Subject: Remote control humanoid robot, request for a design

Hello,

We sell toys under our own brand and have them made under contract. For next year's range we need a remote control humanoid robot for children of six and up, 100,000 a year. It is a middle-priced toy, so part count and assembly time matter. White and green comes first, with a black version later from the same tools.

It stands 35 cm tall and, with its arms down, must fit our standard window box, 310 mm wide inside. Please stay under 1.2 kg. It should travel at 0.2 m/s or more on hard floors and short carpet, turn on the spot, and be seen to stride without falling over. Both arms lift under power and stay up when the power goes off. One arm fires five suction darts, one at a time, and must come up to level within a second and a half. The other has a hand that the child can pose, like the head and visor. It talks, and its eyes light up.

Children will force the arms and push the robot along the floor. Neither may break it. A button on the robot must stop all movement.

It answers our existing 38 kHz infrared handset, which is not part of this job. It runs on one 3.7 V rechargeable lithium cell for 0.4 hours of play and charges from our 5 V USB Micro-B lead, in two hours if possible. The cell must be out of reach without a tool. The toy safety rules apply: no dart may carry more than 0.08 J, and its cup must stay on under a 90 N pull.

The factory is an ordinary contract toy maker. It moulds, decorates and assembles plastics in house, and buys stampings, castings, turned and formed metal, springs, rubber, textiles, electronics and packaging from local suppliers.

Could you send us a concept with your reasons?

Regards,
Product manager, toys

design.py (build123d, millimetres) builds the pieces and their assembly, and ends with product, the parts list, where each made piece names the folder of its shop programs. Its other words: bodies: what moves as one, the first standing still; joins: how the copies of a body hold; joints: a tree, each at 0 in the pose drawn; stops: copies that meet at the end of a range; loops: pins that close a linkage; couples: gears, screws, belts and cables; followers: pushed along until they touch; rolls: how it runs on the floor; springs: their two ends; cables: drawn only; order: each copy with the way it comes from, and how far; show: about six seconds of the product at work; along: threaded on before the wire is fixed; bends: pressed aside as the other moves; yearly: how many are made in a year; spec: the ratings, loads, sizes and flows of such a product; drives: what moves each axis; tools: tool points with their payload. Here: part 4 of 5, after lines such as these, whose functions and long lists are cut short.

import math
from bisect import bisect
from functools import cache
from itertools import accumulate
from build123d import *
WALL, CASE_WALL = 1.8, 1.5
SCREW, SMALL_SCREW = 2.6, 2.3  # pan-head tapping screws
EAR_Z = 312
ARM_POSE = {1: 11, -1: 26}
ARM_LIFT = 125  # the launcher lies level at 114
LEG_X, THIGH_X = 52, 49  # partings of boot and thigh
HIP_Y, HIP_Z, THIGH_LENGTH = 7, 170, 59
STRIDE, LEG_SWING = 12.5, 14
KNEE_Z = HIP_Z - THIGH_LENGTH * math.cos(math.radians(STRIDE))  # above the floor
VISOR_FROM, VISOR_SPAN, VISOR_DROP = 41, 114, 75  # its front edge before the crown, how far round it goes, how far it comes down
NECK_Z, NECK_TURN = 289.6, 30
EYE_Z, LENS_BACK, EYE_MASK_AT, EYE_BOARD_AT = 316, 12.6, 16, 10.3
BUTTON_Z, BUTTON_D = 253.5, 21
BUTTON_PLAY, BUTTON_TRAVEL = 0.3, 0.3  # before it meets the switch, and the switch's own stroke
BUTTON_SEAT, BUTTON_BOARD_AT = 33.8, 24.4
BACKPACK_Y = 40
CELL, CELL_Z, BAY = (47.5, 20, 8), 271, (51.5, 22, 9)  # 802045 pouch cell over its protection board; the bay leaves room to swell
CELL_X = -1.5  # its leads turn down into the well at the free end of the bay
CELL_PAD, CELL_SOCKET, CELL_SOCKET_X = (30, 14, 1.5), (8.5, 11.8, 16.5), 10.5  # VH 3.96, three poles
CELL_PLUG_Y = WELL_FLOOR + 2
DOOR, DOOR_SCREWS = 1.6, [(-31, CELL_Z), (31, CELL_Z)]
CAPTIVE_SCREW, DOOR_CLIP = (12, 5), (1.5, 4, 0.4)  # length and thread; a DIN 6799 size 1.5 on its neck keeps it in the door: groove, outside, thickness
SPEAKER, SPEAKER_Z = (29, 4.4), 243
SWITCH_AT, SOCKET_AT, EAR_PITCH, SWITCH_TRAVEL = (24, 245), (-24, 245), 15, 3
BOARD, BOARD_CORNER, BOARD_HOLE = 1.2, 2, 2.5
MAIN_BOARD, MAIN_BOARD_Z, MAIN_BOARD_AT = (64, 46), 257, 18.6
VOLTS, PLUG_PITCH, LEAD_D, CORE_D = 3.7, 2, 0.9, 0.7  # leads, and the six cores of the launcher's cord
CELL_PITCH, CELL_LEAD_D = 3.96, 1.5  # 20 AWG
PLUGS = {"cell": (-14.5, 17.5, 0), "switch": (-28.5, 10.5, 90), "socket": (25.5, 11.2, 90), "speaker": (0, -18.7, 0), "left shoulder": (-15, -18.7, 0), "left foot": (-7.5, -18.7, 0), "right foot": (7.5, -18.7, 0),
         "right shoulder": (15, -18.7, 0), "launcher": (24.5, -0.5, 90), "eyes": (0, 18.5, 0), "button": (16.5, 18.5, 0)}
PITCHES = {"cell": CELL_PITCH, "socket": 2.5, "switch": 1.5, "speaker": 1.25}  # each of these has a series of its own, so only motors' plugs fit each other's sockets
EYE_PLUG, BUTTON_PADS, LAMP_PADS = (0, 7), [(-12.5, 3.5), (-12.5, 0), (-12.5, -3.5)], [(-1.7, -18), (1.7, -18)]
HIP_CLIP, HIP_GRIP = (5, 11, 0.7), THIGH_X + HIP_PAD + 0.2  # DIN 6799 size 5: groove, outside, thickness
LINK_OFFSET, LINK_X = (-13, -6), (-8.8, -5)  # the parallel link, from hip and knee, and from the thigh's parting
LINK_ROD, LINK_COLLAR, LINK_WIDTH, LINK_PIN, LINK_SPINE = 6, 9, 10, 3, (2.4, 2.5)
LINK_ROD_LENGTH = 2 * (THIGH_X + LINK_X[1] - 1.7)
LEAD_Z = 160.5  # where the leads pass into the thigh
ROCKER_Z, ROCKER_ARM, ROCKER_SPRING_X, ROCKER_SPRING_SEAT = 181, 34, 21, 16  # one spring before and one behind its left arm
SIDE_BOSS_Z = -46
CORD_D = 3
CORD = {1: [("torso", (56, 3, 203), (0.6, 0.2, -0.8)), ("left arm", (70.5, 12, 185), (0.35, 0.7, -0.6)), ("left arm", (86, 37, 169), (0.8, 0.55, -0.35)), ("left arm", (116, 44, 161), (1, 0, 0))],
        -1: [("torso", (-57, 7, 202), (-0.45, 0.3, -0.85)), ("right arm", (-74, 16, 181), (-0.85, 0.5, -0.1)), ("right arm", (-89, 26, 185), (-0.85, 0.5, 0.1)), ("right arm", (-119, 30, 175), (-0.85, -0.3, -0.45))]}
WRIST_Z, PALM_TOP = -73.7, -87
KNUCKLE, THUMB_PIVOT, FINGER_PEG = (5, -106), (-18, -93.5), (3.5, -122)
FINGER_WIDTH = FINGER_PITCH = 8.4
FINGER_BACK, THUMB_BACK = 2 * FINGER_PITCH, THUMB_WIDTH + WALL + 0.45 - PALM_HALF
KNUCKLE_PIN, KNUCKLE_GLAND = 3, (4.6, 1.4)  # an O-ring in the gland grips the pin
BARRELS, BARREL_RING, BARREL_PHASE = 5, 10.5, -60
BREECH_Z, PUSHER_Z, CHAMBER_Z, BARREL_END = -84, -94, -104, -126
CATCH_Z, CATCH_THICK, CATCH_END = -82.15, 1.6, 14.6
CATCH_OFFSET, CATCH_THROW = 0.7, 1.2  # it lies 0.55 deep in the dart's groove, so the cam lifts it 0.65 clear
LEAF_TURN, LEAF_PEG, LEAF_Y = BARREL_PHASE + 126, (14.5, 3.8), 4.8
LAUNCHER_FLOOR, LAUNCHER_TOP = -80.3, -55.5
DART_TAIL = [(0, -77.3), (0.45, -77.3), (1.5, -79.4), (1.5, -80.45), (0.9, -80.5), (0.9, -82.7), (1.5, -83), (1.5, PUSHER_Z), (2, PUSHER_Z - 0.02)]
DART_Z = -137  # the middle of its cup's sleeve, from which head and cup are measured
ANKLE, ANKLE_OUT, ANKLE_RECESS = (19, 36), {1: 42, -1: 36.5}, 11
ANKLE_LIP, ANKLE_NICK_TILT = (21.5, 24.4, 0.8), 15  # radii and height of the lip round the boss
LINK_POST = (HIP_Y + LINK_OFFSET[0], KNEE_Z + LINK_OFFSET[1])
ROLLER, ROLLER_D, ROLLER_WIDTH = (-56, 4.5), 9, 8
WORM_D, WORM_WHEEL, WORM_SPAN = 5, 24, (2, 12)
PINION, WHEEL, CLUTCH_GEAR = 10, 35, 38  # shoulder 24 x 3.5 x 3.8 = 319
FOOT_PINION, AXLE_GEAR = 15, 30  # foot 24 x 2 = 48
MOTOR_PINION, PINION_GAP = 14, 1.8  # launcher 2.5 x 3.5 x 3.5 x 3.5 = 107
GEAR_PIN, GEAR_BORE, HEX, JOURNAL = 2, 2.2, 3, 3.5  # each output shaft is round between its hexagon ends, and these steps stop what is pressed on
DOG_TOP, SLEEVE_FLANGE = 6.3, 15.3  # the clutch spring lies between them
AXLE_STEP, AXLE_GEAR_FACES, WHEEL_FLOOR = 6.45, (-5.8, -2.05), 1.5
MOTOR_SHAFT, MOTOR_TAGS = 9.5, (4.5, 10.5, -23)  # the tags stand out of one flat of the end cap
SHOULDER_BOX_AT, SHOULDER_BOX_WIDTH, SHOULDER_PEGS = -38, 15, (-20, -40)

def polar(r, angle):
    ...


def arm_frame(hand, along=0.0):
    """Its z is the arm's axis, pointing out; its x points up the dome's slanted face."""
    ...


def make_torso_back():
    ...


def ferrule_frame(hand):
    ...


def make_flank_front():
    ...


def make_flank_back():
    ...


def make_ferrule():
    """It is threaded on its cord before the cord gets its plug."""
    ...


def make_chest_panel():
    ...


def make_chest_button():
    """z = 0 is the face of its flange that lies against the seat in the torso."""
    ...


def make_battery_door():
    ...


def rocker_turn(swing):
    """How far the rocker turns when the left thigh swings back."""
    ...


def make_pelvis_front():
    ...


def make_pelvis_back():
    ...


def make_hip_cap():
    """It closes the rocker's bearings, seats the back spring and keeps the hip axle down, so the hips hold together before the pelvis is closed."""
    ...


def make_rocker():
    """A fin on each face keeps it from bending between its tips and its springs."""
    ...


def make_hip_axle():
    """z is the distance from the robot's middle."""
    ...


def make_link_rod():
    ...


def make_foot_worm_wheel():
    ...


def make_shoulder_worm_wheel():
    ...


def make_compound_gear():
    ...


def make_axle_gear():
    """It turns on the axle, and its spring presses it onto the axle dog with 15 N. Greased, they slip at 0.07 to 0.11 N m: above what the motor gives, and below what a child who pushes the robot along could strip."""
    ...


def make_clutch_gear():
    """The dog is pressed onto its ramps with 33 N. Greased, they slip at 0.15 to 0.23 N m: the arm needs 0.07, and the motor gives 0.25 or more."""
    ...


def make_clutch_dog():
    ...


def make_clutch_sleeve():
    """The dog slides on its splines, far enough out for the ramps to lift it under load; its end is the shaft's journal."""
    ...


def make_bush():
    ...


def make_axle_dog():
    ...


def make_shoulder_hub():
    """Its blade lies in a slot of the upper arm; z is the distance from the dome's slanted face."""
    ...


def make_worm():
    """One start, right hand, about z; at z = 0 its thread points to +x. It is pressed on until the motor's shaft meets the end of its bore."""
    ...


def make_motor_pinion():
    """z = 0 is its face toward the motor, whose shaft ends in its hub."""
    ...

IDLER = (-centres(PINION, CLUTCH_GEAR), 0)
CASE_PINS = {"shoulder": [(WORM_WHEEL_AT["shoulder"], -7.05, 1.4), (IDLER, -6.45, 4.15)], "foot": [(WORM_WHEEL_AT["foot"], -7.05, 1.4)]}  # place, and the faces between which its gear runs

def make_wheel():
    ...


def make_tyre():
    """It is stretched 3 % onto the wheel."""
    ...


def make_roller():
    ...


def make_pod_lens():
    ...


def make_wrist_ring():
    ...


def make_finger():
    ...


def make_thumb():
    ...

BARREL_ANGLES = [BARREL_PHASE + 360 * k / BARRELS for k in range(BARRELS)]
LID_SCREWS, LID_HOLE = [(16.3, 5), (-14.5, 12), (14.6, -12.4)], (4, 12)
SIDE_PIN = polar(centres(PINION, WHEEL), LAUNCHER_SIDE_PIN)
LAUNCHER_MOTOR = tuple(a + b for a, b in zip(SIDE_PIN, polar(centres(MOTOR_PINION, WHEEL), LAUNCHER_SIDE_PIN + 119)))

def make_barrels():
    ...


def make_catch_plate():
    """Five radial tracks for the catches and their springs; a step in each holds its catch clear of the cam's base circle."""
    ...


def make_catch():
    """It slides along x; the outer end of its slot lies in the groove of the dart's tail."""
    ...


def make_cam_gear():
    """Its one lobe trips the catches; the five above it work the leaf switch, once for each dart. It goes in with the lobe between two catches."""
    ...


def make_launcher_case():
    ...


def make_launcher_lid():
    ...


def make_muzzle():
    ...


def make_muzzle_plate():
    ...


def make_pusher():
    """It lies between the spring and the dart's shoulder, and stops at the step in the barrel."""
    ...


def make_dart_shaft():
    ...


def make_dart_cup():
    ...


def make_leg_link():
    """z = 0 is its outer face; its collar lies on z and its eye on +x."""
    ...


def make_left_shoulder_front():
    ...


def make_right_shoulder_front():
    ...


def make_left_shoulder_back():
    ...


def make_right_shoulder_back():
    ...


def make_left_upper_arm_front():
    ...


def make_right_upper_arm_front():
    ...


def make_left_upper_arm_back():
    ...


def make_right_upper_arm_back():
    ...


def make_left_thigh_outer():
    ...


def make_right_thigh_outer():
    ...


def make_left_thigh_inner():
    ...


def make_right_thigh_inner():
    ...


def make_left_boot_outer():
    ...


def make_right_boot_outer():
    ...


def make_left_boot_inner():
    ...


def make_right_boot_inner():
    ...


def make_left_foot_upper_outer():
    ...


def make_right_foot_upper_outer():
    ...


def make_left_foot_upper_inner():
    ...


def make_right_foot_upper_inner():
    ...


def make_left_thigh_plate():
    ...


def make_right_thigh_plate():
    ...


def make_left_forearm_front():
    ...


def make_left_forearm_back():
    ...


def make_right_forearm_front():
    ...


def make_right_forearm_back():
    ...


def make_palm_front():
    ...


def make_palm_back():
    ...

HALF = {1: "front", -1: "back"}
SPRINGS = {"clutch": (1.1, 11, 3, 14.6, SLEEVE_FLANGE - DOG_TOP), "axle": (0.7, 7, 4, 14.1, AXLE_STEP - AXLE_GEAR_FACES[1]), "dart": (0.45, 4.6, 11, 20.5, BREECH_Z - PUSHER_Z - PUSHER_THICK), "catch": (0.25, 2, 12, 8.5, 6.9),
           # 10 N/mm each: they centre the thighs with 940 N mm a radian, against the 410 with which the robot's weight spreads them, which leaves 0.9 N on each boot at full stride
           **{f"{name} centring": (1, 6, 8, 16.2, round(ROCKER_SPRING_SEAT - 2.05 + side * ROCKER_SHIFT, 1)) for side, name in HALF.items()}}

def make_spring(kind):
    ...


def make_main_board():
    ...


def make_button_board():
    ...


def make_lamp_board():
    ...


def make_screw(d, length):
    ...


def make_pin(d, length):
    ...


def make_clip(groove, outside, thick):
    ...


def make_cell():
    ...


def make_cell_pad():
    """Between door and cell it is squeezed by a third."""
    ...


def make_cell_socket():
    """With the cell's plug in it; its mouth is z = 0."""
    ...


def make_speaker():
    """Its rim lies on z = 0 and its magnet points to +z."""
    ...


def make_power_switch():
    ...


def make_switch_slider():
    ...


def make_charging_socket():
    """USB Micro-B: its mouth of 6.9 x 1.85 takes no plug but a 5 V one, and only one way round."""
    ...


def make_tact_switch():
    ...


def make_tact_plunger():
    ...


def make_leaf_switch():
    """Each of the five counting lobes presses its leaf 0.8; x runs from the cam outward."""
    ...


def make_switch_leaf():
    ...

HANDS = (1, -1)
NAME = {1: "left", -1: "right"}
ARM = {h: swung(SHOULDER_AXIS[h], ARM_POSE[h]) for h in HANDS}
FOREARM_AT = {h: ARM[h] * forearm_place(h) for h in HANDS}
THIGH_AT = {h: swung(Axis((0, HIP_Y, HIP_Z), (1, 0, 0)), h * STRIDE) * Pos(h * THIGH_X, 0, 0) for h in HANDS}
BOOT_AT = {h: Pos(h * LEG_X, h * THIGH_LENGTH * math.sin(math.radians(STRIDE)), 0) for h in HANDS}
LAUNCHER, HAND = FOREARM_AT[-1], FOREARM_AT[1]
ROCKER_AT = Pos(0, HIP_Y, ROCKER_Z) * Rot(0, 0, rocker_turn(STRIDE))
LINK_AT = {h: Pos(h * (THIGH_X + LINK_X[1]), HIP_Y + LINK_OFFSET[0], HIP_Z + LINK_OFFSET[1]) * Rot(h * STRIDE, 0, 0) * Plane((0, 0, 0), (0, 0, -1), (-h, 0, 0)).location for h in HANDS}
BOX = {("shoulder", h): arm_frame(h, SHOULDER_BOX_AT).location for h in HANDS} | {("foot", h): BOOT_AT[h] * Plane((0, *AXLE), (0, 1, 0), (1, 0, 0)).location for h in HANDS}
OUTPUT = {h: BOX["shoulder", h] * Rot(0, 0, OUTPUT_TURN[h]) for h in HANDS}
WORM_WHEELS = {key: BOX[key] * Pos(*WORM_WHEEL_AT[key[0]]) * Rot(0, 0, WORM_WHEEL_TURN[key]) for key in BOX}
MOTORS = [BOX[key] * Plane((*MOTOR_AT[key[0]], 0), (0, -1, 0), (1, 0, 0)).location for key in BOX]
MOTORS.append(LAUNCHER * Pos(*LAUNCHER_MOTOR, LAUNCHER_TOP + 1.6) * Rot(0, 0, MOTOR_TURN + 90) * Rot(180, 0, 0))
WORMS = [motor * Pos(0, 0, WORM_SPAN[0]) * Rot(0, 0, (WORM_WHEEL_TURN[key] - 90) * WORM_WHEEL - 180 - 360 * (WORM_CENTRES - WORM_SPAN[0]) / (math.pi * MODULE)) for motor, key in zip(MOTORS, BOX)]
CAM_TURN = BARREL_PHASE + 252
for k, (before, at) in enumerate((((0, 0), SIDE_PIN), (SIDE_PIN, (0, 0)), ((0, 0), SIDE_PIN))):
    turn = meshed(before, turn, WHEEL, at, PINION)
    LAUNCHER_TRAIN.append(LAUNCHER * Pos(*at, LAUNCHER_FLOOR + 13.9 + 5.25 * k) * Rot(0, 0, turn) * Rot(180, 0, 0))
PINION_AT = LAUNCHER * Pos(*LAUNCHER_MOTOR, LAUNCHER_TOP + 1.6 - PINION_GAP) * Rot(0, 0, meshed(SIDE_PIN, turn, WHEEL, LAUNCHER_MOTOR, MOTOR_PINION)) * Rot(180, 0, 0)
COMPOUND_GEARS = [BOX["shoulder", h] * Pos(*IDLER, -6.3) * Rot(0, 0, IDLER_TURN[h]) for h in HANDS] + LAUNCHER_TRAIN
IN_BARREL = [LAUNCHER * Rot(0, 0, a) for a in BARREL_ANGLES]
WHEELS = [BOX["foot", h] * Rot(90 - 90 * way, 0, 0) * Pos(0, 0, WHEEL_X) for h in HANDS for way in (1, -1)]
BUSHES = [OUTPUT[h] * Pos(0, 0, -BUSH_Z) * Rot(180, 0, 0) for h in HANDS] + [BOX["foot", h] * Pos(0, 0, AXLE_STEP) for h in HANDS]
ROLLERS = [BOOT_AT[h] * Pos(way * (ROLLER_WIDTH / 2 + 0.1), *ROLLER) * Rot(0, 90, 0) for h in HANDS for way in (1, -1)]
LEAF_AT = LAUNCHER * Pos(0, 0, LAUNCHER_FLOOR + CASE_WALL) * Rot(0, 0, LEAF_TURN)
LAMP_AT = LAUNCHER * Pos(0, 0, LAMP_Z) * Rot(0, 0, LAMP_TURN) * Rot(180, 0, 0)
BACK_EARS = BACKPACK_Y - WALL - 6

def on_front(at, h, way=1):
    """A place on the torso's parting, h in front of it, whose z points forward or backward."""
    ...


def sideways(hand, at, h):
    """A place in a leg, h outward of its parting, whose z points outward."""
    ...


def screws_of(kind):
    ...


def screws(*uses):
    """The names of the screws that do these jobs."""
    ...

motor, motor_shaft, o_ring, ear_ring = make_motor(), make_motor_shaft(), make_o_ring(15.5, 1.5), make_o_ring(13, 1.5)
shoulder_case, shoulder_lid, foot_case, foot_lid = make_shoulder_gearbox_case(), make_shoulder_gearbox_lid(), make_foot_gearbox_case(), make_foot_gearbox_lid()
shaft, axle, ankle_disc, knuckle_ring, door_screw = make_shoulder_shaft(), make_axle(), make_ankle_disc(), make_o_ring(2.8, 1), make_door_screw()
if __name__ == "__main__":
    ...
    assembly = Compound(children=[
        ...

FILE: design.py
        Pos() * make_torso_back(),  # Torso back-1
        Pos() * make_flank_front(),  # Flank front-1
        Pos() * make_flank_back(),  # Flank back-1
        Pos() * make_chest_panel(),  # Chest panel-1
        on_front((0, BUTTON_Z), BUTTON_SEAT) * make_chest_button(),  # Chest button-1
        on_front((0, BUTTON_Z), BUTTON_BOARD_AT) * make_button_board(),  # Button board-1
        on_front((0, BUTTON_Z), BUTTON_BOARD_AT + BOARD) * make_tact_switch(),  # Tact switch-1
        on_front((0, BUTTON_Z), BUTTON_BOARD_AT + BOARD) * make_tact_plunger(),  # Tact plunger-1
        on_front((0, MAIN_BOARD_Z), MAIN_BOARD_AT, -1) * make_main_board(),  # Main board-1
        *[ferrule_frame(h).location * make_ferrule() for h in HANDS],  # Ferrule
        on_front((CELL_X, CELL_Z), BAY[2] - BACKPACK_Y, -1) * make_cell(),  # Cell-1
        on_front((CELL_SOCKET_X, CELL_Z), -CELL_PLUG_Y) * make_cell_socket(),  # Cell socket-1
        on_front((0, CELL_Z), -BACKPACK_Y) * make_cell_pad(),  # Cell pad-1
        on_front((0, CELL_Z), -BACKPACK_Y, -1) * make_battery_door(),  # Battery door-1
        on_front((0, SPEAKER_Z), WALL - BACKPACK_Y) * make_speaker(),  # Speaker-1
        on_front(SWITCH_AT, -BACK_EARS, -1) * make_power_switch(),  # Power switch-1
        on_front(SWITCH_AT, -BACK_EARS, -1) * Pos(0, SWITCH_TRAVEL / 2) * make_switch_slider(),  # Switch slider-1
        on_front(SOCKET_AT, -BACK_EARS, -1) * make_charging_socket(),  # Charging socket-1
        Pos() * make_pelvis_front(),  # Pelvis front-1
        Pos() * make_pelvis_back(),  # Pelvis back-1
        ROCKER_AT * make_rocker(),  # Rocker-1
        Pos() * make_hip_cap(),  # Hip cap-1
        on_front((ROCKER_SPRING_X, ROCKER_Z), ROCKER_SPRING_SEAT - HIP_Y, -1) * make_spring("front centring"),  # Front centring spring-1
        on_front((ROCKER_SPRING_X, ROCKER_Z), -ROCKER_SPRING_SEAT - HIP_Y) * make_spring("back centring"),  # Back centring spring-1
        sideways(1, (HIP_Y, HIP_Z), 0) * make_hip_axle(),  # Hip axle-1
        sideways(-1, (HIP_Y, HIP_Z), HIP_GRIP + 0.02) * Rot(0, 0, 90) * make_clip(*HIP_CLIP),  # Hip clip-1
        sideways(1, (HIP_Y + LINK_OFFSET[0], HIP_Z + LINK_OFFSET[1]), -LINK_ROD_LENGTH / 2) * make_link_rod(),  # Link rod-1
        *[place * motor for place in MOTORS],  # Motor
        *[place * motor_shaft for place in MOTORS],  # Motor shaft
        *[place * make_worm() for place in WORMS],  # Worm
        *[BOX[key] * Pos(*at, -9) * make_pin(GEAR_PIN, 18) for key in BOX for at, *_ in CASE_PINS[key[0]]],  # Gear pin
        *[BOX["shoulder", h] * shoulder_case for h in HANDS],  # Shoulder gearbox case
        *[BOX["shoulder", h] * shoulder_lid for h in HANDS],  # Shoulder gearbox lid
        *[WORM_WHEELS["shoulder", h] * make_shoulder_worm_wheel() for h in HANDS],  # Shoulder worm wheel
        *[place * make_compound_gear() for place in COMPOUND_GEARS],  # Compound gear
        *[OUTPUT[h] * make_clutch_gear() for h in HANDS],  # Clutch gear
        *[OUTPUT[h] * make_clutch_dog() for h in HANDS],  # Clutch dog
        *[OUTPUT[h] * Pos(0, 0, DOG_TOP) * make_spring("clutch") for h in HANDS],  # Clutch spring
        *[OUTPUT[h] * make_clutch_sleeve() for h in HANDS],  # Clutch sleeve
        *[place * make_bush() for place in BUSHES],  # Bush
        *[OUTPUT[h] * shaft for h in HANDS],  # Shoulder shaft
        *[OUTPUT[h] * Pos(0, 0, -SHOULDER_BOX_AT) * make_shoulder_hub() for h in HANDS],  # Shoulder hub
        Pos() * make_left_shoulder_front(),  # Left shoulder front-1
        Pos() * make_left_shoulder_back(),  # Left shoulder back-1
        Pos() * make_right_shoulder_front(),  # Right shoulder front-1
        Pos() * make_right_shoulder_back(),  # Right shoulder back-1
        ARM[1] * make_left_upper_arm_front(),  # Left upper arm front-1
        ARM[1] * make_left_upper_arm_back(),  # Left upper arm back-1
        ARM[-1] * make_right_upper_arm_front(),  # Right upper arm front-1
        ARM[-1] * make_right_upper_arm_back(),  # Right upper arm back-1
        HAND * make_left_forearm_front(),  # Left forearm front-1
        HAND * make_left_forearm_back(),  # Left forearm back-1
        LAUNCHER * make_right_forearm_front(),  # Right forearm front-1
        LAUNCHER * make_right_forearm_back(),  # Right forearm back-1
        HAND * make_wrist_ring(),  # Wrist ring-1
        HAND * make_palm_front(),  # Palm front-1
        HAND * make_palm_back(),  # Palm back-1
        *[HAND * Pos(0, FINGER_BACK - k * FINGER_PITCH, 0) * make_finger() for k in range(4)],  # Finger
        HAND * Pos(0, THUMB_BACK, 0) * make_thumb(),  # Thumb-1
        *[HAND * on_front(at, KNUCKLE_GLAND[1] - 0.5 - back) * knuckle_ring for at, back in ((KNUCKLE, FINGER_BACK), (THUMB_PIVOT, THUMB_BACK))],  # Knuckle ring
        *[HAND * on_front(at, -20) * make_pin(KNUCKLE_PIN, 40) for at in (KNUCKLE, THUMB_PIVOT)],  # Knuckle pin
        LAUNCHER * make_pod_lens(),  # Pod lens-1
        LAUNCHER * make_barrels(),  # Barrels-1
        LAUNCHER * make_catch_plate(),  # Catch plate-1
        LAUNCHER * make_launcher_case(),  # Launcher case-1
        LAUNCHER * make_launcher_lid(),  # Launcher lid-1
        LAUNCHER * Rot(0, 0, CAM_TURN) * make_cam_gear(),  # Cam gear-1
        PINION_AT * make_motor_pinion(),  # Motor pinion-1
        LAUNCHER * Pos(0, 0, BREECH_Z + 0.2) * make_pin(GEAR_PIN, 28),  # Cam pin-1
        LAUNCHER * Pos(*SIDE_PIN, LAUNCHER_FLOOR + 1.05) * make_pin(GEAR_PIN, 26),  # Side pin-1
        LEAF_AT * make_leaf_switch(),  # Leaf switch-1
        LEAF_AT * make_switch_leaf(),  # Switch leaf-1
        *[place * Pos(0, 0, CATCH_Z) * make_catch() for place in IN_BARREL],  # Catch
        *[place * Pos(CATCH_END, 0, CATCH_Z + CATCH_THICK / 2) * Rot(0, 90, 0) * make_spring("catch") for place in IN_BARREL],  # Catch spring
        *[place * Pos(BARREL_RING, 0, BREECH_Z - SPRINGS["dart"][4]) * make_spring("dart") for place in IN_BARREL],  # Dart spring
        *[place * Pos(BARREL_RING, 0, PUSHER_Z) * make_pusher() for place in IN_BARREL],  # Pusher
        *[place * Pos(BARREL_RING, 0, DART_Z) * make_dart_shaft() for place in IN_BARREL],  # Dart shaft
        *[place * Pos(BARREL_RING, 0, DART_Z) * make_dart_cup() for place in IN_BARREL],  # Dart cup
        LAMP_AT * make_lamp_board(),  # Lamp board-1
        LAUNCHER * make_muzzle(),  # Muzzle-1
        LAUNCHER * make_muzzle_plate(),  # Muzzle plate-1
        THIGH_AT[1] * make_left_thigh_outer(),  # Left thigh outer-1
        THIGH_AT[1] * make_left_thigh_inner(),  # Left thigh inner-1
        THIGH_AT[-1] * make_right_thigh_outer(),  # Right thigh outer-1
        THIGH_AT[-1] * make_right_thigh_inner(),  # Right thigh inner-1
        THIGH_AT[1] * make_left_thigh_plate(),  # Left thigh plate-1
        THIGH_AT[-1] * make_right_thigh_plate(),  # Right thigh plate-1
        *[LINK_AT[h] * make_leg_link() for h in HANDS],  # Leg link
        *[BOOT_AT[h] * sideways(h, LINK_POST, THIGH_X - LEG_X + LINK_X[0] - 3.8) * make_pin(LINK_PIN, 12) for h in HANDS],  # Link pin
        BOOT_AT[1] * make_left_boot_outer(),  # Left boot outer-1
        BOOT_AT[1] * make_left_boot_inner(),  # Left boot inner-1
        BOOT_AT[-1] * make_right_boot_outer(),  # Right boot outer-1
        BOOT_AT[-1] * make_right_boot_inner(),  # Right boot inner-1
        BOOT_AT[1] * make_left_foot_upper_outer(),  # Left foot upper outer-1
        BOOT_AT[1] * make_left_foot_upper_inner(),  # Left foot upper inner-1
        BOOT_AT[-1] * make_right_foot_upper_outer(),  # Right foot upper outer-1
        BOOT_AT[-1] * make_right_foot_upper_inner(),  # Right foot upper inner-1
        *[BOOT_AT[h] * sideways(h, ANKLE, ANKLE_OUT[1]) * Rot(0, 0, -h * ANKLE_NICK_TILT) * ankle_disc for h in HANDS],  # Ankle disc
        *[BOX["foot", h] * foot_case for h in HANDS],  # Foot gearbox case
        *[BOX["foot", h] * foot_lid for h in HANDS],  # Foot gearbox lid
        *[WORM_WHEELS["foot", h] * make_foot_worm_wheel() for h in HANDS],  # Foot worm wheel
        *[BOX["foot", h] * make_axle_gear() for h in HANDS],  # Axle gear
        *[BOX["foot", h] * Pos(0, 0, -AXLE_STEP) * Rot(180, 0, 0) * make_axle_dog() for h in HANDS],  # Axle dog
        *[BOX["foot", h] * Pos(0, 0, AXLE_GEAR_FACES[1]) * make_spring("axle") for h in HANDS],  # Axle spring
        *[BOX["foot", h] * axle for h in HANDS],  # Axle
        *[place * make_wheel() for place in WHEELS],  # Wheel
        *[place * make_tyre() for place in WHEELS],  # Tyre
        *[place * make_roller() for place in ROLLERS],  # Roller
        *[BOOT_AT[h] * sideways(h, ROLLER, -16) * make_pin(GEAR_PIN, 32) for h in HANDS],  # Roller pin
        *[place * make_screw(SCREW, 8) for place in screws_of("Shell screw")],  # Shell screw
        *[place * make_screw(SMALL_SCREW, 8) for place in screws_of("Medium screw")],  # Medium screw
        *[place * make_screw(SMALL_SCREW, 6) for place in screws_of("Short screw")],  # Short screw
        *[place * make_screw(SMALL_SCREW, 12) for place in screws_of("Long screw")],  # Long screw
        *[place * door_screw for place in screws_of("Door screw")],  # Door screw
        *[place * Pos(0, 0, -DOOR - DOOR_CLIP[2]) * Rot(0, 0, 90) * make_clip(*DOOR_CLIP) for place in screws_of("Door screw")],  # Door clip
    ])


# ---------------------------------------------------------------- the product
WHITE, GREEN, SILVER = "#f5f3f3 plastic", "#69c81e plastic", "#8e8d92 paint"
BLACK, DARK_GREEN, NATURAL = "#0d0d10 plastic", "#06260f plastic", "#ece8dc plastic"
UP, DOWN, BACK, FORE = (0, 0, 1), (0, 0, -1), (0, 1, 0), (0, -1, 0)
COPY = {1: 1, -1: 2}
LAUNCHER_AXES = [(0, 0), SIDE_PIN, (0, 0), SIDE_PIN, LAUNCHER_MOTOR]
LAUNCHER_GEARS = ["Cam gear-1", "Compound gear-3", "Compound gear-4", "Compound gear-5", "Motor pinion-1"]
LAUNCHER_JOINTS = ["launcher cam", "launcher gear 3", "launcher gear 2", "launcher gear 1", "launcher rotor"]
DARTS = range(1, BARRELS + 1)
FINGER_RANGE, THUMB_RANGE = [-20, 4.5], [-20, 14.5]
MOTOR = "DC motor 130 3.7 V 2.2 W with knurled shaft and suppressor"  # 1.6 mN m at 7000 rpm and 0.6 A; it stalls at 3.8 mN m and 1.3 A
SWITCH = "slide switch SS12F15 0.5 A"


def at(place, x=0.0, y=0.0, z=0.0):
    return [round(c, 3) for c in (place * Pos(x, y, z)).position]


def way(place, x=0, y=0, z=1):
    return [round(c, 5) for c in (place * Pos(x, y, z)).position - place.position]


def made(material, finish, names, **words):
    return {name: {"folder": name.lower().replace(" ", "_"), "material": material, "finish": finish, **words} for name in names.split(", ")}


def paired(names):
    return ", ".join(f"{side} {name}" for name in names.split(", ") for side in ("Left", "Right"))


def single(names):
    return [f"{name}-1" for name in names.split(", ")]


def own(hand, names):
    """The pieces that only this side has."""
    return [f"{NAME[hand].title()} {name}-1" for name in names.split(", ")]


def shared(hand, names, each=1):
    """This side's copies of pieces that both sides have."""
    return [f"{name}-{(COPY[hand] - 1) * each + k + 1}" for name in names.split(", ") for k in range(each)]


def hinge(name, on, moves, place, **words):
    return {"name": name, "type": "hinge", "on": on, "moves": moves, "at": at(place), "axis": way(place), **words}


def slide(name, on, place, axis, travel, **words):
    return {"name": name, "type": "slide", "on": on, "moves": name, "at": at(place), "axis": way(place, *axis), "range": travel, **words}


def about_x(place, y, z, sense=1):
    return place * Pos(0, y, z) * Rot(0, sense * 90, 0)


def put(copies, direction=None, travel=40, **words):
    return {"put": [copies] if isinstance(copies, str) else copies, **({"from": list(direction), "travel": travel} if direction else {}), **words}


def group(name, *steps):
    return {"group": name, "steps": list(steps)}


pieces = {
    **made("ABS", WHITE, "Head front, Head back, Torso front, Torso back, Battery door, Pelvis front, Pelvis back, Ankle disc, Muzzle plate, "
           + paired("shoulder front, shoulder back, forearm front, forearm back, thigh outer, thigh inner, boot outer, boot inner")),
    **made("ABS", GREEN, "Chest panel, Palm front, Palm back, Finger, Thumb, " + paired("thigh plate")),
    **made("ABS", SILVER, "Flank front, Flank back, Ferrule, " + paired("upper arm front, upper arm back, foot upper outer, foot upper inner")),
    **made("PC", BLACK, "Face lens, Visor"),
    **made("PC", DARK_GREEN, "Ear cap, Chest button, Pod lens, Muzzle, Wrist ring"),
    **made("ABS", DARK_GREEN, "Barrels"),
    **made("ABS", BLACK, "Eye mask, Shoulder gearbox case, Shoulder gearbox lid, Foot gearbox case, Foot gearbox lid, Launcher case, Launcher lid, Catch plate, Wheel, Hip cap"),
    **made("acetal (POM)", NATURAL, "Worm, Motor pinion, Compound gear, Axle gear, Clutch dog, Bush, Shoulder hub, Rocker, Leg link, Roller, Catch, Pusher"),
    **made("PA6", NATURAL, "Shoulder worm wheel, Foot worm wheel, Clutch gear, Clutch sleeve, Axle dog, Cam gear"),
    **made("TPE", "black rubber", "Tyre"),
    **made("PP", "#f58a1f plastic", "Dart shaft"),
    **made("TPE", "#e3231c rubber", "Dart cup"),  # a styrene grade, which bonds to PP
    **made("cold-heading steel C10C", "steel", "Shoulder shaft, Axle, Link rod"),
    **made("cold-heading steel C10C", "zinc steel", "Hip axle"),
    **made("spring steel", "steel", "Clutch spring, Axle spring, Dart spring, Catch spring, Front centring spring, Back centring spring"),
    **made("FR4", "green", "Main board, Eye board, Button board, Lamp board"),
    "Motor": {"bought": MOTOR, "finish": "zinc steel", "material": "steel", "grams": 16},
    "Motor shaft": {"bought": MOTOR, "finish": "steel", "material": "steel", "grams": 0.8},
    "Cell": {"bought": "lithium polymer cell 802045 3.7 V 600 mAh 15C, 1C charge, with 8 A protection board and thermistor", "finish": "aluminium", "grams": 16},
    "Cell socket": {"bought": "VH 3.96 connector 3 poles 10 A, wire to wire", "finish": "white plastic", "grams": 1.8},
    "Cell pad": {"bought": "self-adhesive foam pad 30 x 14 x 1.5", "finish": "black foam", "material": "foam", "grams": 0.05},
    "Speaker": {"bought": "loudspeaker 29 mm 8 ohm 0.5 W", "finish": "zinc steel", "grams": 6},
    "Power switch": {"bought": SWITCH, "finish": "zinc steel", "grams": 1},
    "Switch slider": {"bought": SWITCH, "finish": "black plastic", "grams": 0.2},
    "Tact switch": {"bought": "tact switch 6 x 6 x 5", "finish": "black plastic", "grams": 0.2},
    "Tact plunger": {"bought": "tact switch 6 x 6 x 5", "finish": "black plastic", "grams": 0.05},
    "Charging socket": {"bought": "USB Micro-B panel socket 5 V 1.8 A", "finish": "zinc steel", "grams": 1.5},
    "Leaf switch": {"bought": "leaf switch 16 V 0.5 A", "finish": "black plastic", "grams": 0.15},
    "Switch leaf": {"bought": "leaf switch 16 V 0.5 A", "finish": "phosphor bronze", "material": "phosphor bronze", "flexible": True},
    "Hip clip": {"bought": "DIN6799 5"},
    "Door clip": {"bought": "DIN6799 1.5"},
    "Visor ring": {"bought": "ORING 13x1.5"},
    "Knuckle ring": {"bought": "ORING 2.8x1"},
    "Swivel ring": {"bought": "ORING 15.5x1.5"},
    **{name: {"bought": f"ISO2338 {size}"} for name, size in (("Gear pin", "2x18"), ("Side pin", "2x26"), ("Cam pin", "2x28"), ("Roller pin", "2x32"), ("Link pin", "3x12"))},
    "Door screw": {"bought": "captive tapping screw 2.3 x 12, pan head, neck 1.5, thread 5 long", "finish": "zinc steel", "material": "steel", "grams": 0.4,
                   "threads": [{"male": True, "d": SMALL_SCREW, "pitch": -1, "from": [0, 0, CAPTIVE_SCREW[1] - CAPTIVE_SCREW[0]], "to": [0, 0, -CAPTIVE_SCREW[0]]}]},
    "Knuckle pin": {"bought": "knurled pin 3 x 40, knurled at one end", "finish": "zinc steel", "material": "steel", "grams": 2.2},
    **{name: {"bought": f"TAPPING {size}"} for name, size in (("Shell screw", "2.6x8"), ("Medium screw", "2.3x8"), ("Short screw", "2.3x6"), ("Long screw", "2.3x12"))}}

bodies = {
    "right boot": [], "left boot": [],
    "torso": single("Torso front, Torso back, Flank front, Flank back, Chest panel, Button board, Tact switch, Main board, Cell, Cell socket, Cell pad, Battery door, Speaker, Power switch, Charging socket, "
                    "Pelvis front, Pelvis back, Hip cap, Hip axle, Hip clip, Link rod, Front centring spring, Back centring spring") + screws("torso", "pelvis", "hip cap", "main board", "button board", "switch", "door") + ["Door clip-1", "Door clip-2"],
    "head": single("Head front, Head back, Face lens, Eye mask, Eye board, Ear cap, Visor ring, Swivel ring") + ["Ear cap-2", "Visor ring-2"] + screws("head", "eyes"),
    "visor": ["Visor-1"], "button": ["Chest button-1"], "plunger": ["Tact plunger-1"], "switch": ["Switch slider-1"], "rocker": ["Rocker-1"],
    "hand": single("Wrist ring, Palm front, Palm back, Knuckle pin") + ["Knuckle pin-2", "Swivel ring-2"] + screws("palm"),
    "fingers": [f"Finger-{k + 1}" for k in range(4)] + ["Knuckle ring-1"], "thumb": ["Thumb-1", "Knuckle ring-2"]}
joins = [["Chest panel-1", "Torso front-1", "glue"], ["Speaker-1", "Torso back-1", "glue"], ["Tact switch-1", "Button board-1", "solder"], *([f"Ear cap-{k}", half, "snap"] for k in (1, 2) for half in ("Head front-1", "Head back-1")),
         *([f"Finger-{k}", f"Finger-{k + 1}", "press"] for k in (1, 2, 3)), ["Pod lens-1", "Right forearm front-1", "glue"], ["Muzzle plate-1", "Muzzle-1", "glue"],
         *([f"Knuckle pin-{k}", "Palm back-1", "press"] for k in (1, 2)), ["Cell pad-1", "Battery door-1", "glue"], ["Cell socket-1", "Torso back-1", "glue"], ["Hip clip-1", "Hip axle-1", "snap"],
         *([f"Door clip-{k}", f"Door screw-{k}", "snap"] for k in (1, 2)),
         ["Motor-5", "Launcher lid-1", "press"], ["Motor pinion-1", "Motor shaft-5", "press"], ["Leaf switch-1", "Launcher case-1", "glue"], *([f"Dart cup-{k}", f"Dart shaft-{k}", "overmould"] for k in DARTS),
         ["Link rod-1", "Pelvis front-1", "press"]]
swing = {h: sorted(h * a for a in (LEG_SWING - STRIDE, -LEG_SWING - STRIDE)) for h in HANDS}
joints = [
    hinge("right knee", "right boot", "right thigh", about_x(BOOT_AT[-1], HIP_Y, KNEE_Z), range=swing[-1]),
    hinge("right hip", "right thigh", "torso", about_x(Pos(-THIGH_X, 0, 0), HIP_Y, HIP_Z, -1), range=swing[-1]),
    hinge("left hip", "torso", "left thigh", about_x(Pos(THIGH_X, 0, 0), HIP_Y, HIP_Z), range=swing[1]),
    hinge("left knee", "left thigh", "left boot", about_x(BOOT_AT[1], HIP_Y, KNEE_Z, -1), range=swing[1]),
    hinge("rocker", "torso", "rocker", Pos(0, HIP_Y, ROCKER_Z), range=[-a * rocker_turn(STRIDE) / STRIDE for a in swing[-1]]),
    hinge("neck", "torso", "head", Pos(0, 0, NECK_Z), range=[-NECK_TURN, NECK_TURN], holds_by=["Swivel ring-1", "Torso front-1"]),
    hinge("visor", "head", "visor", about_x(Pos(), 0, EAR_Z), range=[0, VISOR_DROP], holds_by=["Visor ring-1", "Visor-1"]),
    slide("button", "torso", on_front((0, BUTTON_Z), BUTTON_SEAT), DOWN, [0, BUTTON_PLAY + BUTTON_TRAVEL], holds_by="hand"),
    slide("plunger", "torso", on_front((0, BUTTON_Z), BUTTON_BOARD_AT + BOARD + 3), DOWN, [0, BUTTON_TRAVEL]),  # the switch's own dome returns it, and the button with it
    slide("switch", "torso", on_front(SWITCH_AT, -BACK_EARS, -1), FORE, [0, SWITCH_TRAVEL], holds_by=["Switch slider-1", "Power switch-1"])]
couples = [{"follows": "rocker", "drive": "right hip", "ratio": -rocker_turn(STRIDE) / STRIDE, "between": ["Rocker-1", "Right thigh inner-1"]},
           {"follows": "left hip", "drive": "rocker", "ratio": STRIDE / rocker_turn(STRIDE), "between": ["Left thigh inner-1", "Rocker-1"]}]
springs = [{"copy": f"{name.title()} centring spring-1", "from": ["torso", [ROCKER_SPRING_X, HIP_Y - side * ROCKER_SPRING_SEAT, ROCKER_Z]],
            "to": ["rocker", [ROCKER_SPRING_X, HIP_Y - side * (ROCKER_SPRING_SEAT - SPRINGS[f"{name} centring"][4]), ROCKER_Z]]} for side, name in HALF.items()]
stops = [*({"joint": "neck", "at": a, "between": ["Head back-1", "Torso back-1"]} for a in (-NECK_TURN, NECK_TURN)),
         {"joint": "visor", "at": 0, "between": ["Visor-1", "Head back-1"]}, {"joint": "visor", "at": VISOR_DROP, "between": ["Visor-1", "Head front-1"]}]
loops, drives, order = [], [], []

for h in HANDS:
    side, out, inward = NAME[h], (h, 0, 0), (-h, 0, 0)
    arm, thigh, boot, link = (f"{side} {body}" for body in ("arm", "thigh", "boot", "link"))
    axle_bush = f"Bush-{COPY[h] + 2}"
    bodies["torso"] += own(h, "shoulder front, shoulder back") + shared(h, "Ferrule, Motor, Shoulder gearbox case, Shoulder gearbox lid") + shared(h, "Gear pin", 2) + screws(f"{side} dome", f"{side} shoulder gearbox")
    bodies[arm] = own(h, "upper arm front, upper arm back, forearm front, forearm back") + shared(h, "Shoulder hub, Shoulder shaft, Clutch gear, Clutch dog, Clutch spring, Clutch sleeve, Bush") + screws(f"{side} forearm")
    bodies[thigh] = own(h, "thigh outer, thigh inner, thigh plate") + screws(f"{side} thigh", f"{side} plate")
    bodies[boot] = (own(h, "boot outer, boot inner, foot upper outer, foot upper inner") + shared(h, "Ankle disc, Link pin, Roller pin, Foot gearbox case, Foot gearbox lid")
                    + [f"Motor-{COPY[h] + 2}", f"Gear pin-{COPY[h] + 4}"] + screws(f"{side} boot", f"{side} foot gearbox"))
    bodies |= {link: shared(h, "Leg link"), f"{side} idler": shared(h, "Compound gear"), f"{side} wheels": shared(h, "Axle, Axle gear, Axle dog, Axle spring") + [axle_bush] + shared(h, "Wheel, Tyre", 2)}
    joins += [[*own(h, f"foot upper {half}, boot {half}"), "glue"] for half in ("outer", "inner")]
    joins.append([*shared(h, "Ankle disc"), *own(h, "boot outer"), "glue"])
    joins += [[bush, *shared(h, "Shoulder shaft"), "press"] for bush in shared(h, "Bush, Clutch sleeve")]
    joins += [[bush, *shared(h, "Axle"), "press"] for bush in (axle_bush, *shared(h, "Axle dog"))]
    for wheel, tyre in zip(shared(h, "Wheel", 2), shared(h, "Tyre", 2)):
        joins += [[wheel, *shared(h, "Axle"), "press"], [tyre, wheel, "press"]]

    # legs: thigh and link make a parallelogram, and the rocker swings the thighs against each other; the wheels of one boot, running ahead of the other's, make the stride
    joints.append(hinge(link, "torso", link, about_x(Pos(h * 28, 0, 0), HIP_Y + LINK_OFFSET[0], HIP_Z + LINK_OFFSET[1]), range=swing[h]))
    loops.append({"between": [link, boot], "at": at(LINK_AT[h], THIGH_LENGTH, 0, 1.5), "axis": [1, 0, 0]})
    stops += [{"joint": f"{side} hip", "at": a, "between": [*own(h, "thigh inner"), *shared(h, "Leg link")]} for a in swing[h]]
    joints.append(hinge(f"{side} wheels", boot, f"{side} wheels", BOX["foot", h]))
    for k, roller in enumerate(shared(h, "Roller", 2)):
        bodies[f"{side} roller {k + 1}"] = [roller]
        joints.append(hinge(f"{side} roller {k + 1}", boot, f"{side} roller {k + 1}", ROLLERS[2 * COPY[h] - 2 + k]))

    # shoulders: at a stop the clutch slips, the motor's current doubles, and the controller, which measures it, switches off
    # Each arm turns in its dome's slanted face, so it swings outward as it rises; to aim, the controller turns the robot on its wheels by as much
    joints.append(hinge(f"{side} shoulder", "torso", arm, arm_frame(h).location * Rot(90 + 90 * h, 0, 0), range=[-ARM_POSE[h], ARM_LIFT - ARM_POSE[h]]))
    stops += [{"joint": f"{side} shoulder", "at": a - ARM_POSE[h], "between": own(h, f"upper arm back, shoulder {half}")} for a, half in ((0, "front"), (ARM_LIFT, "back"))]
    joints.append(hinge(f"{side} idler", "torso", f"{side} idler", BOX["shoulder", h] * Pos(*IDLER)))
    couples.append({"follows": f"{side} idler", "drive": f"{side} shoulder", "ratio": h * CLUTCH_GEAR / PINION, "between": shared(h, "Compound gear, Clutch gear")})
    drives.append({"joint": f"{side} shoulder", "by": shared(h, "Motor, Motor shaft"), "rated": 0.15, "peak": 0.18, "speed": 130})  # 319 to 1, 30 % efficient; the peak is the clutch's
    drives.append({"joint": f"{side} wheels", "by": [f"Motor-{COPY[h] + 2}", f"Motor shaft-{COPY[h] + 2}"], "rated": 0.025, "peak": 0.045, "speed": 875})  # 48 to 1, 33 % efficient; the peak is at the bridge's limit

    # each gearbox begins with a worm on its motor; the acetal and nylon journals of its output run greased in the case, at 22 rpm in the shoulder and 146 rpm in the foot
    for kind, frame, k, driven, gear, ratio in (("shoulder", "torso", COPY[h], "idler", "Compound gear", WHEEL / PINION), ("foot", boot, COPY[h] + 2, "wheels", "Axle gear", AXLE_GEAR / FOOT_PINION)):
        rotor, worm_wheel_joint, worm_wheel_copy = f"{side} {kind} rotor", f"{side} {kind} worm wheel", f"{kind.title()} worm wheel-{COPY[h]}"
        bodies |= {rotor: [f"Motor shaft-{k}", f"Worm-{k}"], worm_wheel_joint: [worm_wheel_copy]}
        joins.append([f"Worm-{k}", f"Motor shaft-{k}", "press"])
        joints += [hinge(worm_wheel_joint, frame, worm_wheel_joint, WORM_WHEELS[kind, h]), hinge(rotor, frame, rotor, MOTORS[k - 1])]
        couples += [{"follows": worm_wheel_joint, "drive": f"{side} {driven}", "ratio": -ratio, "between": [worm_wheel_copy, *shared(h, gear)]},
                    {"follows": rotor, "drive": worm_wheel_joint, "ratio": WORM_WHEEL, "between": [f"Worm-{k}", worm_wheel_copy]}]
        order.append(group(f"{side} {kind} motor", put([f"Motor-{k}", f"Motor shaft-{k}"]), put(f"Worm-{k}", way(MOTORS[k - 1]), 12)))

    lid, under = way(BOX["shoulder", h]), way(BOX["shoulder", h], z=-1)
    order += [
        group(f"{side} shaft", put(shared(h, "Shoulder shaft")), put(shared(h, "Bush"), under, 10)),
        group(f"{side} shoulder gearbox", put(shared(h, "Shoulder gearbox case")), put(shared(h, "Gear pin", 2), lid, 25),
              *(put(copy, lid, 45) for copy in [f"@{side} shaft", *shared(h, "Compound gear, Shoulder worm wheel"), f"@{side} shoulder motor",
                                              *shared(h, "Clutch gear, Clutch dog, Clutch spring, Clutch sleeve, Shoulder gearbox lid")]),
              put(screws(f"{side} shoulder gearbox"), under, 20), put(shared(h, "Shoulder hub"), lid, 15)),
        *(group(f"{side} wheel {k}", put(wheel), put(tyre, (x, 0, 0), 10)) for k, x, wheel, tyre in zip((1, 2), (1, -1), shared(h, "Wheel", 2), shared(h, "Tyre", 2))),
        group(f"{side} axle", put(shared(h, "Axle")), put(shared(h, "Axle dog"), (-1, 0, 0), 12), *(put(copy, (1, 0, 0), 25) for copy in [*shared(h, "Axle gear, Axle spring"), axle_bush])),
        group(f"{side} foot gearbox", put(shared(h, "Foot gearbox case")),
              *(put(copy, (1, 0, 0), 30) for copy in [f"Gear pin-{COPY[h] + 4}", f"@{side} axle", *shared(h, "Foot worm wheel"), f"@{side} foot motor", *shared(h, "Foot gearbox lid")]),
              put(screws(f"{side} foot gearbox"), (-1, 0, 0), 20), put(f"@{side} wheel 1", (1, 0, 0), 12), put(f"@{side} wheel 2", (-1, 0, 0), 12)),
        group(f"{side} leg", put(own(h, "boot inner")), *(put(copy, out, 45) for copy in [f"@{side} foot gearbox", *shared(h, "Roller pin"), *shared(h, "Roller", 2)[::-h], *shared(h, "Link pin, Leg link"), *own(h, "boot outer")]),
              put(screws(f"{side} boot"), inward), put(own(h, "foot upper inner"), inward), put(own(h, "foot upper outer") + shared(h, "Ankle disc"), out),
              put(own(h, "thigh inner"), inward), put(own(h, "thigh outer"), out), put(screws(f"{side} thigh"), inward))]

# hand
joints += [hinge("wrist", "left arm", "hand", HAND * Pos(0, 0, WRIST_Z), holds_by=["Swivel ring-2", "Left forearm front-1"]),
           hinge("fingers", "hand", "fingers", HAND * on_front(KNUCKLE, 0, -1), range=FINGER_RANGE, holds_by=["Knuckle ring-1", "Knuckle pin-1"]),
           hinge("thumb", "hand", "thumb", HAND * on_front(THUMB_PIVOT, 10, -1), range=THUMB_RANGE, holds_by=["Knuckle ring-2", "Knuckle pin-2"])]

# The leaf switch opens 21 degrees after a catch, and the bridge then shorts the motor: the cam stops within 13 to 21 more, where its lobe is clear of both neighbouring catches
bodies["right arm"] += (single("Pod lens, Barrels, Catch plate, Launcher case, Launcher lid, Cam pin, Side pin, Leaf switch, Switch leaf, Lamp board, Muzzle, Muzzle plate") + ["Motor-5"]
                        + [f"{spring} spring-{k}" for spring in ("Catch", "Dart") for k in DARTS] + screws("lamp", "launcher lid", "breech"))
for k, (name, gear, axis) in enumerate(zip(LAUNCHER_JOINTS, LAUNCHER_GEARS, LAUNCHER_AXES)):
    bodies[name] = [gear] + ["Motor shaft-5"] * (k == 4)
    joints.append(hinge(name, "right arm", name, LAUNCHER * Pos(*axis, LAUNCHER_FLOOR + 5 * k + 5)))
    couples += [{"follows": name, "drive": LAUNCHER_JOINTS[k - 1], "ratio": -WHEEL / (MOTOR_PINION if k == 4 else PINION), "between": [gear, LAUNCHER_GEARS[k - 1]]}] * (k > 0)
drives.append({"joint": "launcher cam", "by": ["Motor-5", "Motor shaft-5"], "rated": 0.1, "peak": 0.2, "speed": 390})  # 107 to 1, 65 % efficient; the peak is at the bridge's limit
for k, place, angle in zip(DARTS, IN_BARREL, BARREL_ANGLES):
    bodies |= {f"catch {k}": [f"Catch-{k}"], f"pusher {k}": [f"Pusher-{k}"], f"dart {k}": [f"Dart shaft-{k}", f"Dart cup-{k}"]}
    joints += [slide(f"catch {k}", "right arm", place * Pos(BARREL_RING, 0, CATCH_Z), (1, 0, 0), [0, CATCH_THROW]),
               slide(f"pusher {k}", "right arm", place * Pos(BARREL_RING, 0, PUSHER_Z), DOWN, [0, PUSHER_Z - CHAMBER_Z]),
               slide(f"dart {k}", "right arm", place * Pos(BARREL_RING, 0, BARREL_END), DOWN, [0, DART_TAIL[0][1] - BARREL_END + 1], comes_out=True, after={"launcher cam": (angle - CAM_TURN) % 360})]
    stops.append({"joint": f"catch {k}", "at": 0, "between": [f"Catch-{k}", "Catch plate-1"]})
    springs += [{"copy": f"Catch spring-{k}", "from": ["right arm", at(place, CATCH_END + SPRINGS["catch"][4], 0, CATCH_Z + CATCH_THICK / 2)], "to": [f"catch {k}", at(place, CATCH_END, 0, CATCH_Z + CATCH_THICK / 2)]},
                {"copy": f"Dart spring-{k}", "from": ["right arm", at(place, BARREL_RING, 0, BREECH_Z)], "to": [f"pusher {k}", at(place, BARREL_RING, 0, BREECH_Z - SPRINGS["dart"][4])]}]

breech, muzzle = way(LAUNCHER), way(LAUNCHER, z=-1)
behind, before = ({h: way(FOREARM_AT[h], 0, y, 0) for h in HANDS} for y in (1, -1))
order += [
    *(group(f"{NAME[h]} ear", put(shared(h, "Ear cap")), put(shared(h, "Visor ring"), (-h, 0, 0), 12)) for h in HANDS),
    group("head", put("Head front-1"), *(put(copy, BACK) for copy in single("Face lens, Eye mask, Eye board")), put(screws("eyes"), BACK), put("Head back-1", BACK), put(screws("head"), BACK),
          put("Swivel ring-1", DOWN, 10), put("Visor-1", (0, 0.4, 0.9), 55), *(put(f"@{NAME[h]} ear", (h, 0, 0), 15) for h in HANDS)),
    group("button board", put("Button board-1"), put(single("Tact switch, Tact plunger"), FORE, 10)),
    group("door", put("Battery door-1"), put("Cell pad-1", FORE, 10), put(screws("door"), BACK, 15), put(["Door clip-1", "Door clip-2"], UP, 8)),
    group("back", put("Torso back-1"), put(single("Speaker, Charging socket, Cell socket"), FORE), put(single("Power switch, Switch slider"), FORE), put(screws("switch"), FORE)),
    group("torso", put("Torso front-1"), put("Chest panel-1", FORE), put("Flank front-1", BACK), put("Chest button-1", BACK, 45), put("@button board", BACK), put(screws("button board"), BACK),
          put("Main board-1", BACK), put(screws("main board"), BACK), *(put(copy, BACK, 50) for copy in ("@left shoulder gearbox", "@right shoulder gearbox", "@head"))),
    group("fingers", put("Finger-1"), *(put(f"Finger-{k}", before[1], 10) for k in (2, 3, 4)), put("Knuckle ring-1", behind[1], 10)),
    group("thumb", put("Thumb-1"), put("Knuckle ring-2", behind[1], 10)),
    group("hand", put("Palm back-1"), *(put(copy, before[1], 45) for copy in (["Knuckle pin-1", "Knuckle pin-2"], "@fingers", "@thumb", "Palm front-1")), put(screws("palm"), behind[1]),
          put("Wrist ring-1", way(HAND), 25), put("Swivel ring-2", way(HAND), 10)),
    group("launcher motor", put(["Motor-5", "Motor shaft-5"]), put("Motor pinion-1", muzzle, 12)),
    group("muzzle", put("Muzzle-1"), put("Muzzle plate-1", muzzle, 10)),
    group("launcher", put("Barrels-1"), put([f"Pusher-{k}" for k in DARTS], breech, 15), put([f"Dart spring-{k}" for k in DARTS], breech, 15), put("Catch plate-1", breech, 10), put([f"Catch-{k}" for k in DARTS], breech, 10),
          put([f"Catch spring-{k}" for k in DARTS], breech, 10), put("Launcher case-1", breech, 10), put(screws("breech"), muzzle, 50), put(single("Cam pin, Side pin"), breech, 35), put(single("Leaf switch, Switch leaf"), breech, 35),
          *(put(copy, breech, 35) for copy in [*LAUNCHER_GEARS[:4], "Launcher lid-1", screws("launcher lid"), "@launcher motor"]),
          put("Lamp board-1", muzzle, 30), put(screws("lamp"), muzzle, 30), put("@muzzle", muzzle, 35)),
    *(group(f"{NAME[h]} arm", put(own(h, "forearm front")), *[put("Pod lens-1", before[h], 10)] * (h < 0),
            *(put(copy, behind[h], 55) for copy in [*own(h, "upper arm front"), "@hand" if h > 0 else "@launcher", *own(h, "upper arm back, forearm back"), screws(f"{NAME[h]} forearm")])) for h in HANDS),
    *(group(f"dart {k}", put(f"Dart shaft-{k}"), put(f"Dart cup-{k}", muzzle, 12)) for k in DARTS),
    # The robot lies face down in a nest. Rocker and springs are shut in under the hip cap before the legs go on
    put("Pelvis front-1"), put("Link rod-1", (1, 0, 0), 90), *(put(copy, BACK) for copy in [*single("Front centring spring, Rocker, Back centring spring, Hip cap"), screws("hip cap")]),
    put("@left leg", (1, 0, 0)), put("@right leg", (-1, 0, 0)), put("Hip axle-1", (1, 0, 0), 145), put("Hip clip-1", UP, 12),
    *(put(copy, (h, 0, 0), 20) for h in HANDS for copy in (own(h, "thigh plate"), screws(f"{NAME[h]} plate"))),
    # The torso is still open when it meets legs and arms: each cord is laid in with its ferrule, the feet's leads are laid over the hip cap, and every plug goes into the main board from above
    put("@torso", BACK, 90), *(put(f"@{NAME[h]} arm", way(OUTPUT[h]), 20) for h in HANDS), put(["Ferrule-1", "Ferrule-2"], BACK, 50),
    put("Flank back-1", BACK, 50), put("@back", BACK, 50), put(screws("torso"), BACK, 55), put("Pelvis back-1", BACK, 50), put(screws("pelvis"), BACK, 50)]
for h in HANDS:
    order += [put(own(h, "shoulder front"), FORE, 50), put(own(h, "shoulder back"), BACK, 50), put(screws(f"{NAME[h]} dome"), BACK, 50)]
order += [put("Cell-1", BACK, 15), put("@door", BACK, 15)]
order += [put(f"@dart {k}", muzzle, 55, aside={f"Catch-{k}": way(place, CATCH_OFFSET, 0, 0)}) for k, place in zip(DARTS, IN_BARREL)]

RED, BLACK_LEAD, YELLOW, BLUE = "red plastic", "black plastic", "yellow plastic", "blue plastic"


def via(body, point, direction, across=(1, 0, 0), place=Pos()):
    """A point that a bundle of leads passes; they lie side by side, across apart."""
    return body, Vector(at(place, *point)), way(place, *Vector(direction).normalized()), Vector(way(place, *across))


def plug(name):
    u, v, turn = PLUGS[name]
    return via("torso", (u, v, BOARD), UP, (*polar(PITCHES.get(name, PLUG_PITCH), turn), 0), on_front((0, MAIN_BOARD_Z), MAIN_BOARD_AT, -1))


def leads(colours, *points, d=LEAD_D):
    spread = [k - (len(colours) - 1) / 2 for k in range(len(colours))]
    return [{"d": d, "finish": colour, "through": [[body, list(point + across * k), direction] for body, point, direction, across in points]} for colour, k in zip(colours, spread)]


def motor_tags(body, k, sense=1):
    x, y, z = MOTOR_TAGS
    return via(body, (0, y, z), FORE, (2 * sense * x, 0, 0), MOTORS[k])


# One rail: the cell (3.7 V, 600 mAh, 15C: 9 A) feeds the main board through its 8 A protection, two 10 A plugs, a 5 A fuse and a SiS415DNT, whose gate the slide switch works; that stops everything.
# It gives 1.5 A on average in play, 3.3 A with all five motors at their rated load, and 5.3 A for an instant at most. Should all five start at once, its 0.13 ohm leave 3.0 V of a half-empty cell's 3.6.
# On that rail: a DRV8833 (2.7 to 10.8 V, 1.5 A a bridge) for the shoulder and foot motor of each side and one for the launcher's, on 2 A plugs; an AO3400A each for lamp and eyes; the PAM8302 for the speaker.
# Each bridge chops at 1 A on a 0.2 ohm shunt. The controller reads the shunts of shoulders and feet and times the leaf switch, and switches a held motor off within half a second.
# An MCP1700 gives 3 V, 20 mA, to controller and sound memory, which work down to 2.4 V. The USB socket feeds 5 V past a surge diode to an MCP73833, which charges the cell at 450 mA and stops if its thermistor is too hot or cold.
# The infrared receiver, fed through an RC filter on the eye board, reports through the eyes' leads, the sleep button through its own, and the cam's leaf switch through the right arm's cord, which also feeds motor and lamp.
PAIR = [RED, BLACK_LEAD]
cables = [
    *leads([RED, YELLOW, BLACK_LEAD], via("torso", (CELL_X + CELL[0] / 2, BACKPACK_Y - BAY[2] + 3, CELL_Z), (0.6, -1, 0), (0, 0, CELL_PITCH)), via("torso", (22.5, 29.3, CELL_Z), (-1, -0.6, 0), (0, 0, CELL_PITCH)),
           via("torso", (CELL_SOCKET_X, CELL_PLUG_Y, CELL_Z), (-0.5, -1, 0), (0, 0, CELL_PITCH)), d=CELL_LEAD_D),
    *leads([RED, YELLOW, BLACK_LEAD], plug("cell"), via("torso", (CELL_SOCKET_X, CELL_PLUG_Y - CELL_SOCKET[2], CELL_Z), BACK, (0, 0, CELL_PITCH)), d=CELL_LEAD_D),
    *leads([RED, RED], plug("switch"), via("torso", (24, 8, 258), (0, 1, -0.6), UP), via("torso", (SWITCH_AT[0], BACK_EARS - 5.5, SWITCH_AT[1]), BACK, (0, 0, 3))),
    *leads(PAIR, plug("socket"), via("torso", (-24, 8, 259), (0, 1, -0.6), UP), via("torso", (SOCKET_AT[0], BACK_EARS - 5.5, SOCKET_AT[1]), BACK, (0, 0, 5))),
    *leads(PAIR, plug("speaker"), via("torso", (0, 10, 235), (0, 1, -0.2), (-1, 0, 0)), via("torso", (0, BACKPACK_Y - WALL - 2.5, SPEAKER_Z - 10), BACK, (-6, 0, 0))),
    *leads([RED, BLUE, YELLOW, BLACK_LEAD], plug("eyes"), via("torso", (0, -7, 275.5), BACK, (-1, 0, 0)), via("torso", (0, 0, 282), UP, (-1, 0, 0)), via("head", (0, 0, 293), UP, (-1, 0, 0)),
           via("head", (5, 2, 307), UP, (-1, 0, 0)), via("head", (2, 0, 319), (-0.3, -0.5, 1), (-1, 0, 0)), via("head", (EYE_PLUG[0], -EYE_BOARD_AT, EYE_Z + EYE_PLUG[1]), FORE, (-1.5, 0, 0))),
    *leads([RED, YELLOW, BLACK_LEAD], plug("button"), via("torso", (-16.5, -9, 279), UP, (-1, 0, 0)), via("torso", (-17, -13, 282.5), FORE, (-1, 0, 0)), via("torso", (-17, -17.5, 282.5), FORE, (-1, 0, 0)),
           via("torso", (-17, -21.5, 278), DOWN, (-1, 0, 0)), via("torso", (-14, -20.5, 262), DOWN, (-1, 0, 0)), via("torso", (BUTTON_PADS[1][0], -BUTTON_BOARD_AT, BUTTON_Z), FORE, (0, 0, BUTTON_PADS[1][1] - BUTTON_PADS[0][1])))]
for h in HANDS:
    side, thigh, boot = NAME[h], THIGH_AT[h], BOOT_AT[h]
    cables += leads(PAIR, plug(f"{side} shoulder"), via("torso", (h * 15, -6.5, 243), (0, 1, 0.5), (-1, 0, 0)), motor_tags("torso", COPY[h] - 1))
    cables += leads(PAIR, plug(f"{side} foot"), via("torso", (h * 7.5, -7, 233), (0, 0.7, -1), (-1, 0, 0)), via("torso", (h * 8.5, 10, 212), (0, 0.6, -1), (-1, 0, 0)), via("torso", (h * 7.5, 17.5, 190), DOWN, (-1, 0, 0)),
                    via("torso", (h * 8.5, 17.5, 170), (h * 0.2, 0, -1), (-1, 0, 0)), via("torso", (h * 19, 11, LEAD_Z + 0.5), (h, -0.6, -0.1), (0, -h, 0)), via("torso", (h * 29, HIP_Y, LEAD_Z), (h, 0, 0), (0, -h, 0)),
                    via(f"{side} thigh", (-h * 13, HIP_Y - h * 2, LEAD_Z), (h, 0, 0), (0, -h, 0), thigh), via(f"{side} thigh", (0, 11, 148), (0, 0.3, -1), (0, -h, 0), thigh),
                    via(f"{side} boot", (-h * 2, 16.5, 116), DOWN, (0, -h, 0), boot), via(f"{side} boot", (0, 14, 95), (0, -0.3, -1), (1, 0, 0), boot), via(f"{side} boot", (-5, -4, 48), (-0.4, -0.5, -1), (1, 0, 0), boot),
                    via(f"{side} boot", (-17, -13.5, 29), (-0.2, -0.2, -1), (1.5, 0, 1), boot), motor_tags(f"{side} boot", COPY[h] + 1, -1))
    ferrule, forearm = ferrule_frame(h).location, FOREARM_AT[h]
    cord = [via("torso", (0, 0, -8), UP, place=ferrule), via("torso", (0, 0, 5), UP, place=ferrule), *(via(body, point, direction) for body, point, direction in CORD[h]),
            via(f"{side} arm", (h * 34, 15, -74), (h * 0.4, -1, 0.3), place=forearm),
            via(f"{side} arm", (h * 35.6, 0, SIDE_BOSS_Z - 16), (-h * 0.12, 0, 1), place=forearm), via(f"{side} arm", (h * 34, 0, SIDE_BOSS_Z - 5), (-h * 0.12, 0, 1), place=forearm)]
    cables.append({"d": CORD_D, "finish": "black rubber", "through": [[body, list(point), direction] for body, point, direction, _ in cord]})
cord_end = via("right arm", (-34, 0, SIDE_BOSS_Z - 5), (0.12, 0, 1), BACK, LAUNCHER)
cables += leads([WHITE, GREEN, RED, BLUE, YELLOW, BLACK_LEAD], plug("launcher"), via("torso", (-19, -5, 248), (0.4, 0.4, -1), (0, 0.3, 0.1)), via("torso", (-22, 0, 232), (-0.8, 0, -0.6), (0, 0.3, 0)),
                via("torso", (0, 0, -8), UP, (0.3, 0, 0), ferrule_frame(-1).location), d=CORE_D)
cables += leads([WHITE, GREEN], cord_end, via("right arm", (-22, -5, -30), (0.5, -0.3, 1), BACK, LAUNCHER), via("right arm", (-9, -10, -21), (1, -0.3, 0), BACK, LAUNCHER), motor_tags("right arm", 4), d=CORE_D)
cables += leads([YELLOW, BLACK_LEAD], cord_end, via("right arm", (-33.3, 0, -43), (0.2, 0, 1), BACK, LAUNCHER), via("right arm", (-26, 3, -38.5), (1, 0.4, 0), BACK, LAUNCHER), via("right arm", (-3, 11, -44), (1, 0.2, -0.4), BACK, LAUNCHER),
                via("right arm", (*LID_HOLE, LAUNCHER_TOP + 2), DOWN, BACK, LAUNCHER), via("right arm", (*LID_HOLE, LAUNCHER_TOP - 3), DOWN, BACK, LAUNCHER), via("right arm", (*LEAF_PEG, 4), DOWN, (0, 2, 0), LEAF_AT), d=CORE_D)
cables += leads([RED, BLUE], cord_end, via("right arm", (-33.3, 0, -44), (0.2, 0, 1), BACK, LAUNCHER), via("right arm", (-27.5, 0, -40.3), (1, 0, 0), BACK, LAUNCHER),
                via("right arm", (-22.3, 0, -46), DOWN, BACK, LAUNCHER), via("right arm", (-24, 0, -55), DOWN, BACK, LAUNCHER), via("right arm", (-23.5, 0, -79), DOWN, BACK, LAUNCHER),
                via("right arm", (-21, 0, -86), (0.6, 0, -1), BACK, LAUNCHER), via("right arm", (-15.5, 0, -91), (0.2, 0, -1), BACK, LAUNCHER), via("right arm", (-15.5, 2, -97), (0.1, 0.7, -1), (1, 0, 0), LAUNCHER),
                via("right arm", (0, LAMP_PADS[0][1], 0), UP, (2 * LAMP_PADS[1][0], 0, 0), LAMP_AT), d=CORE_D)
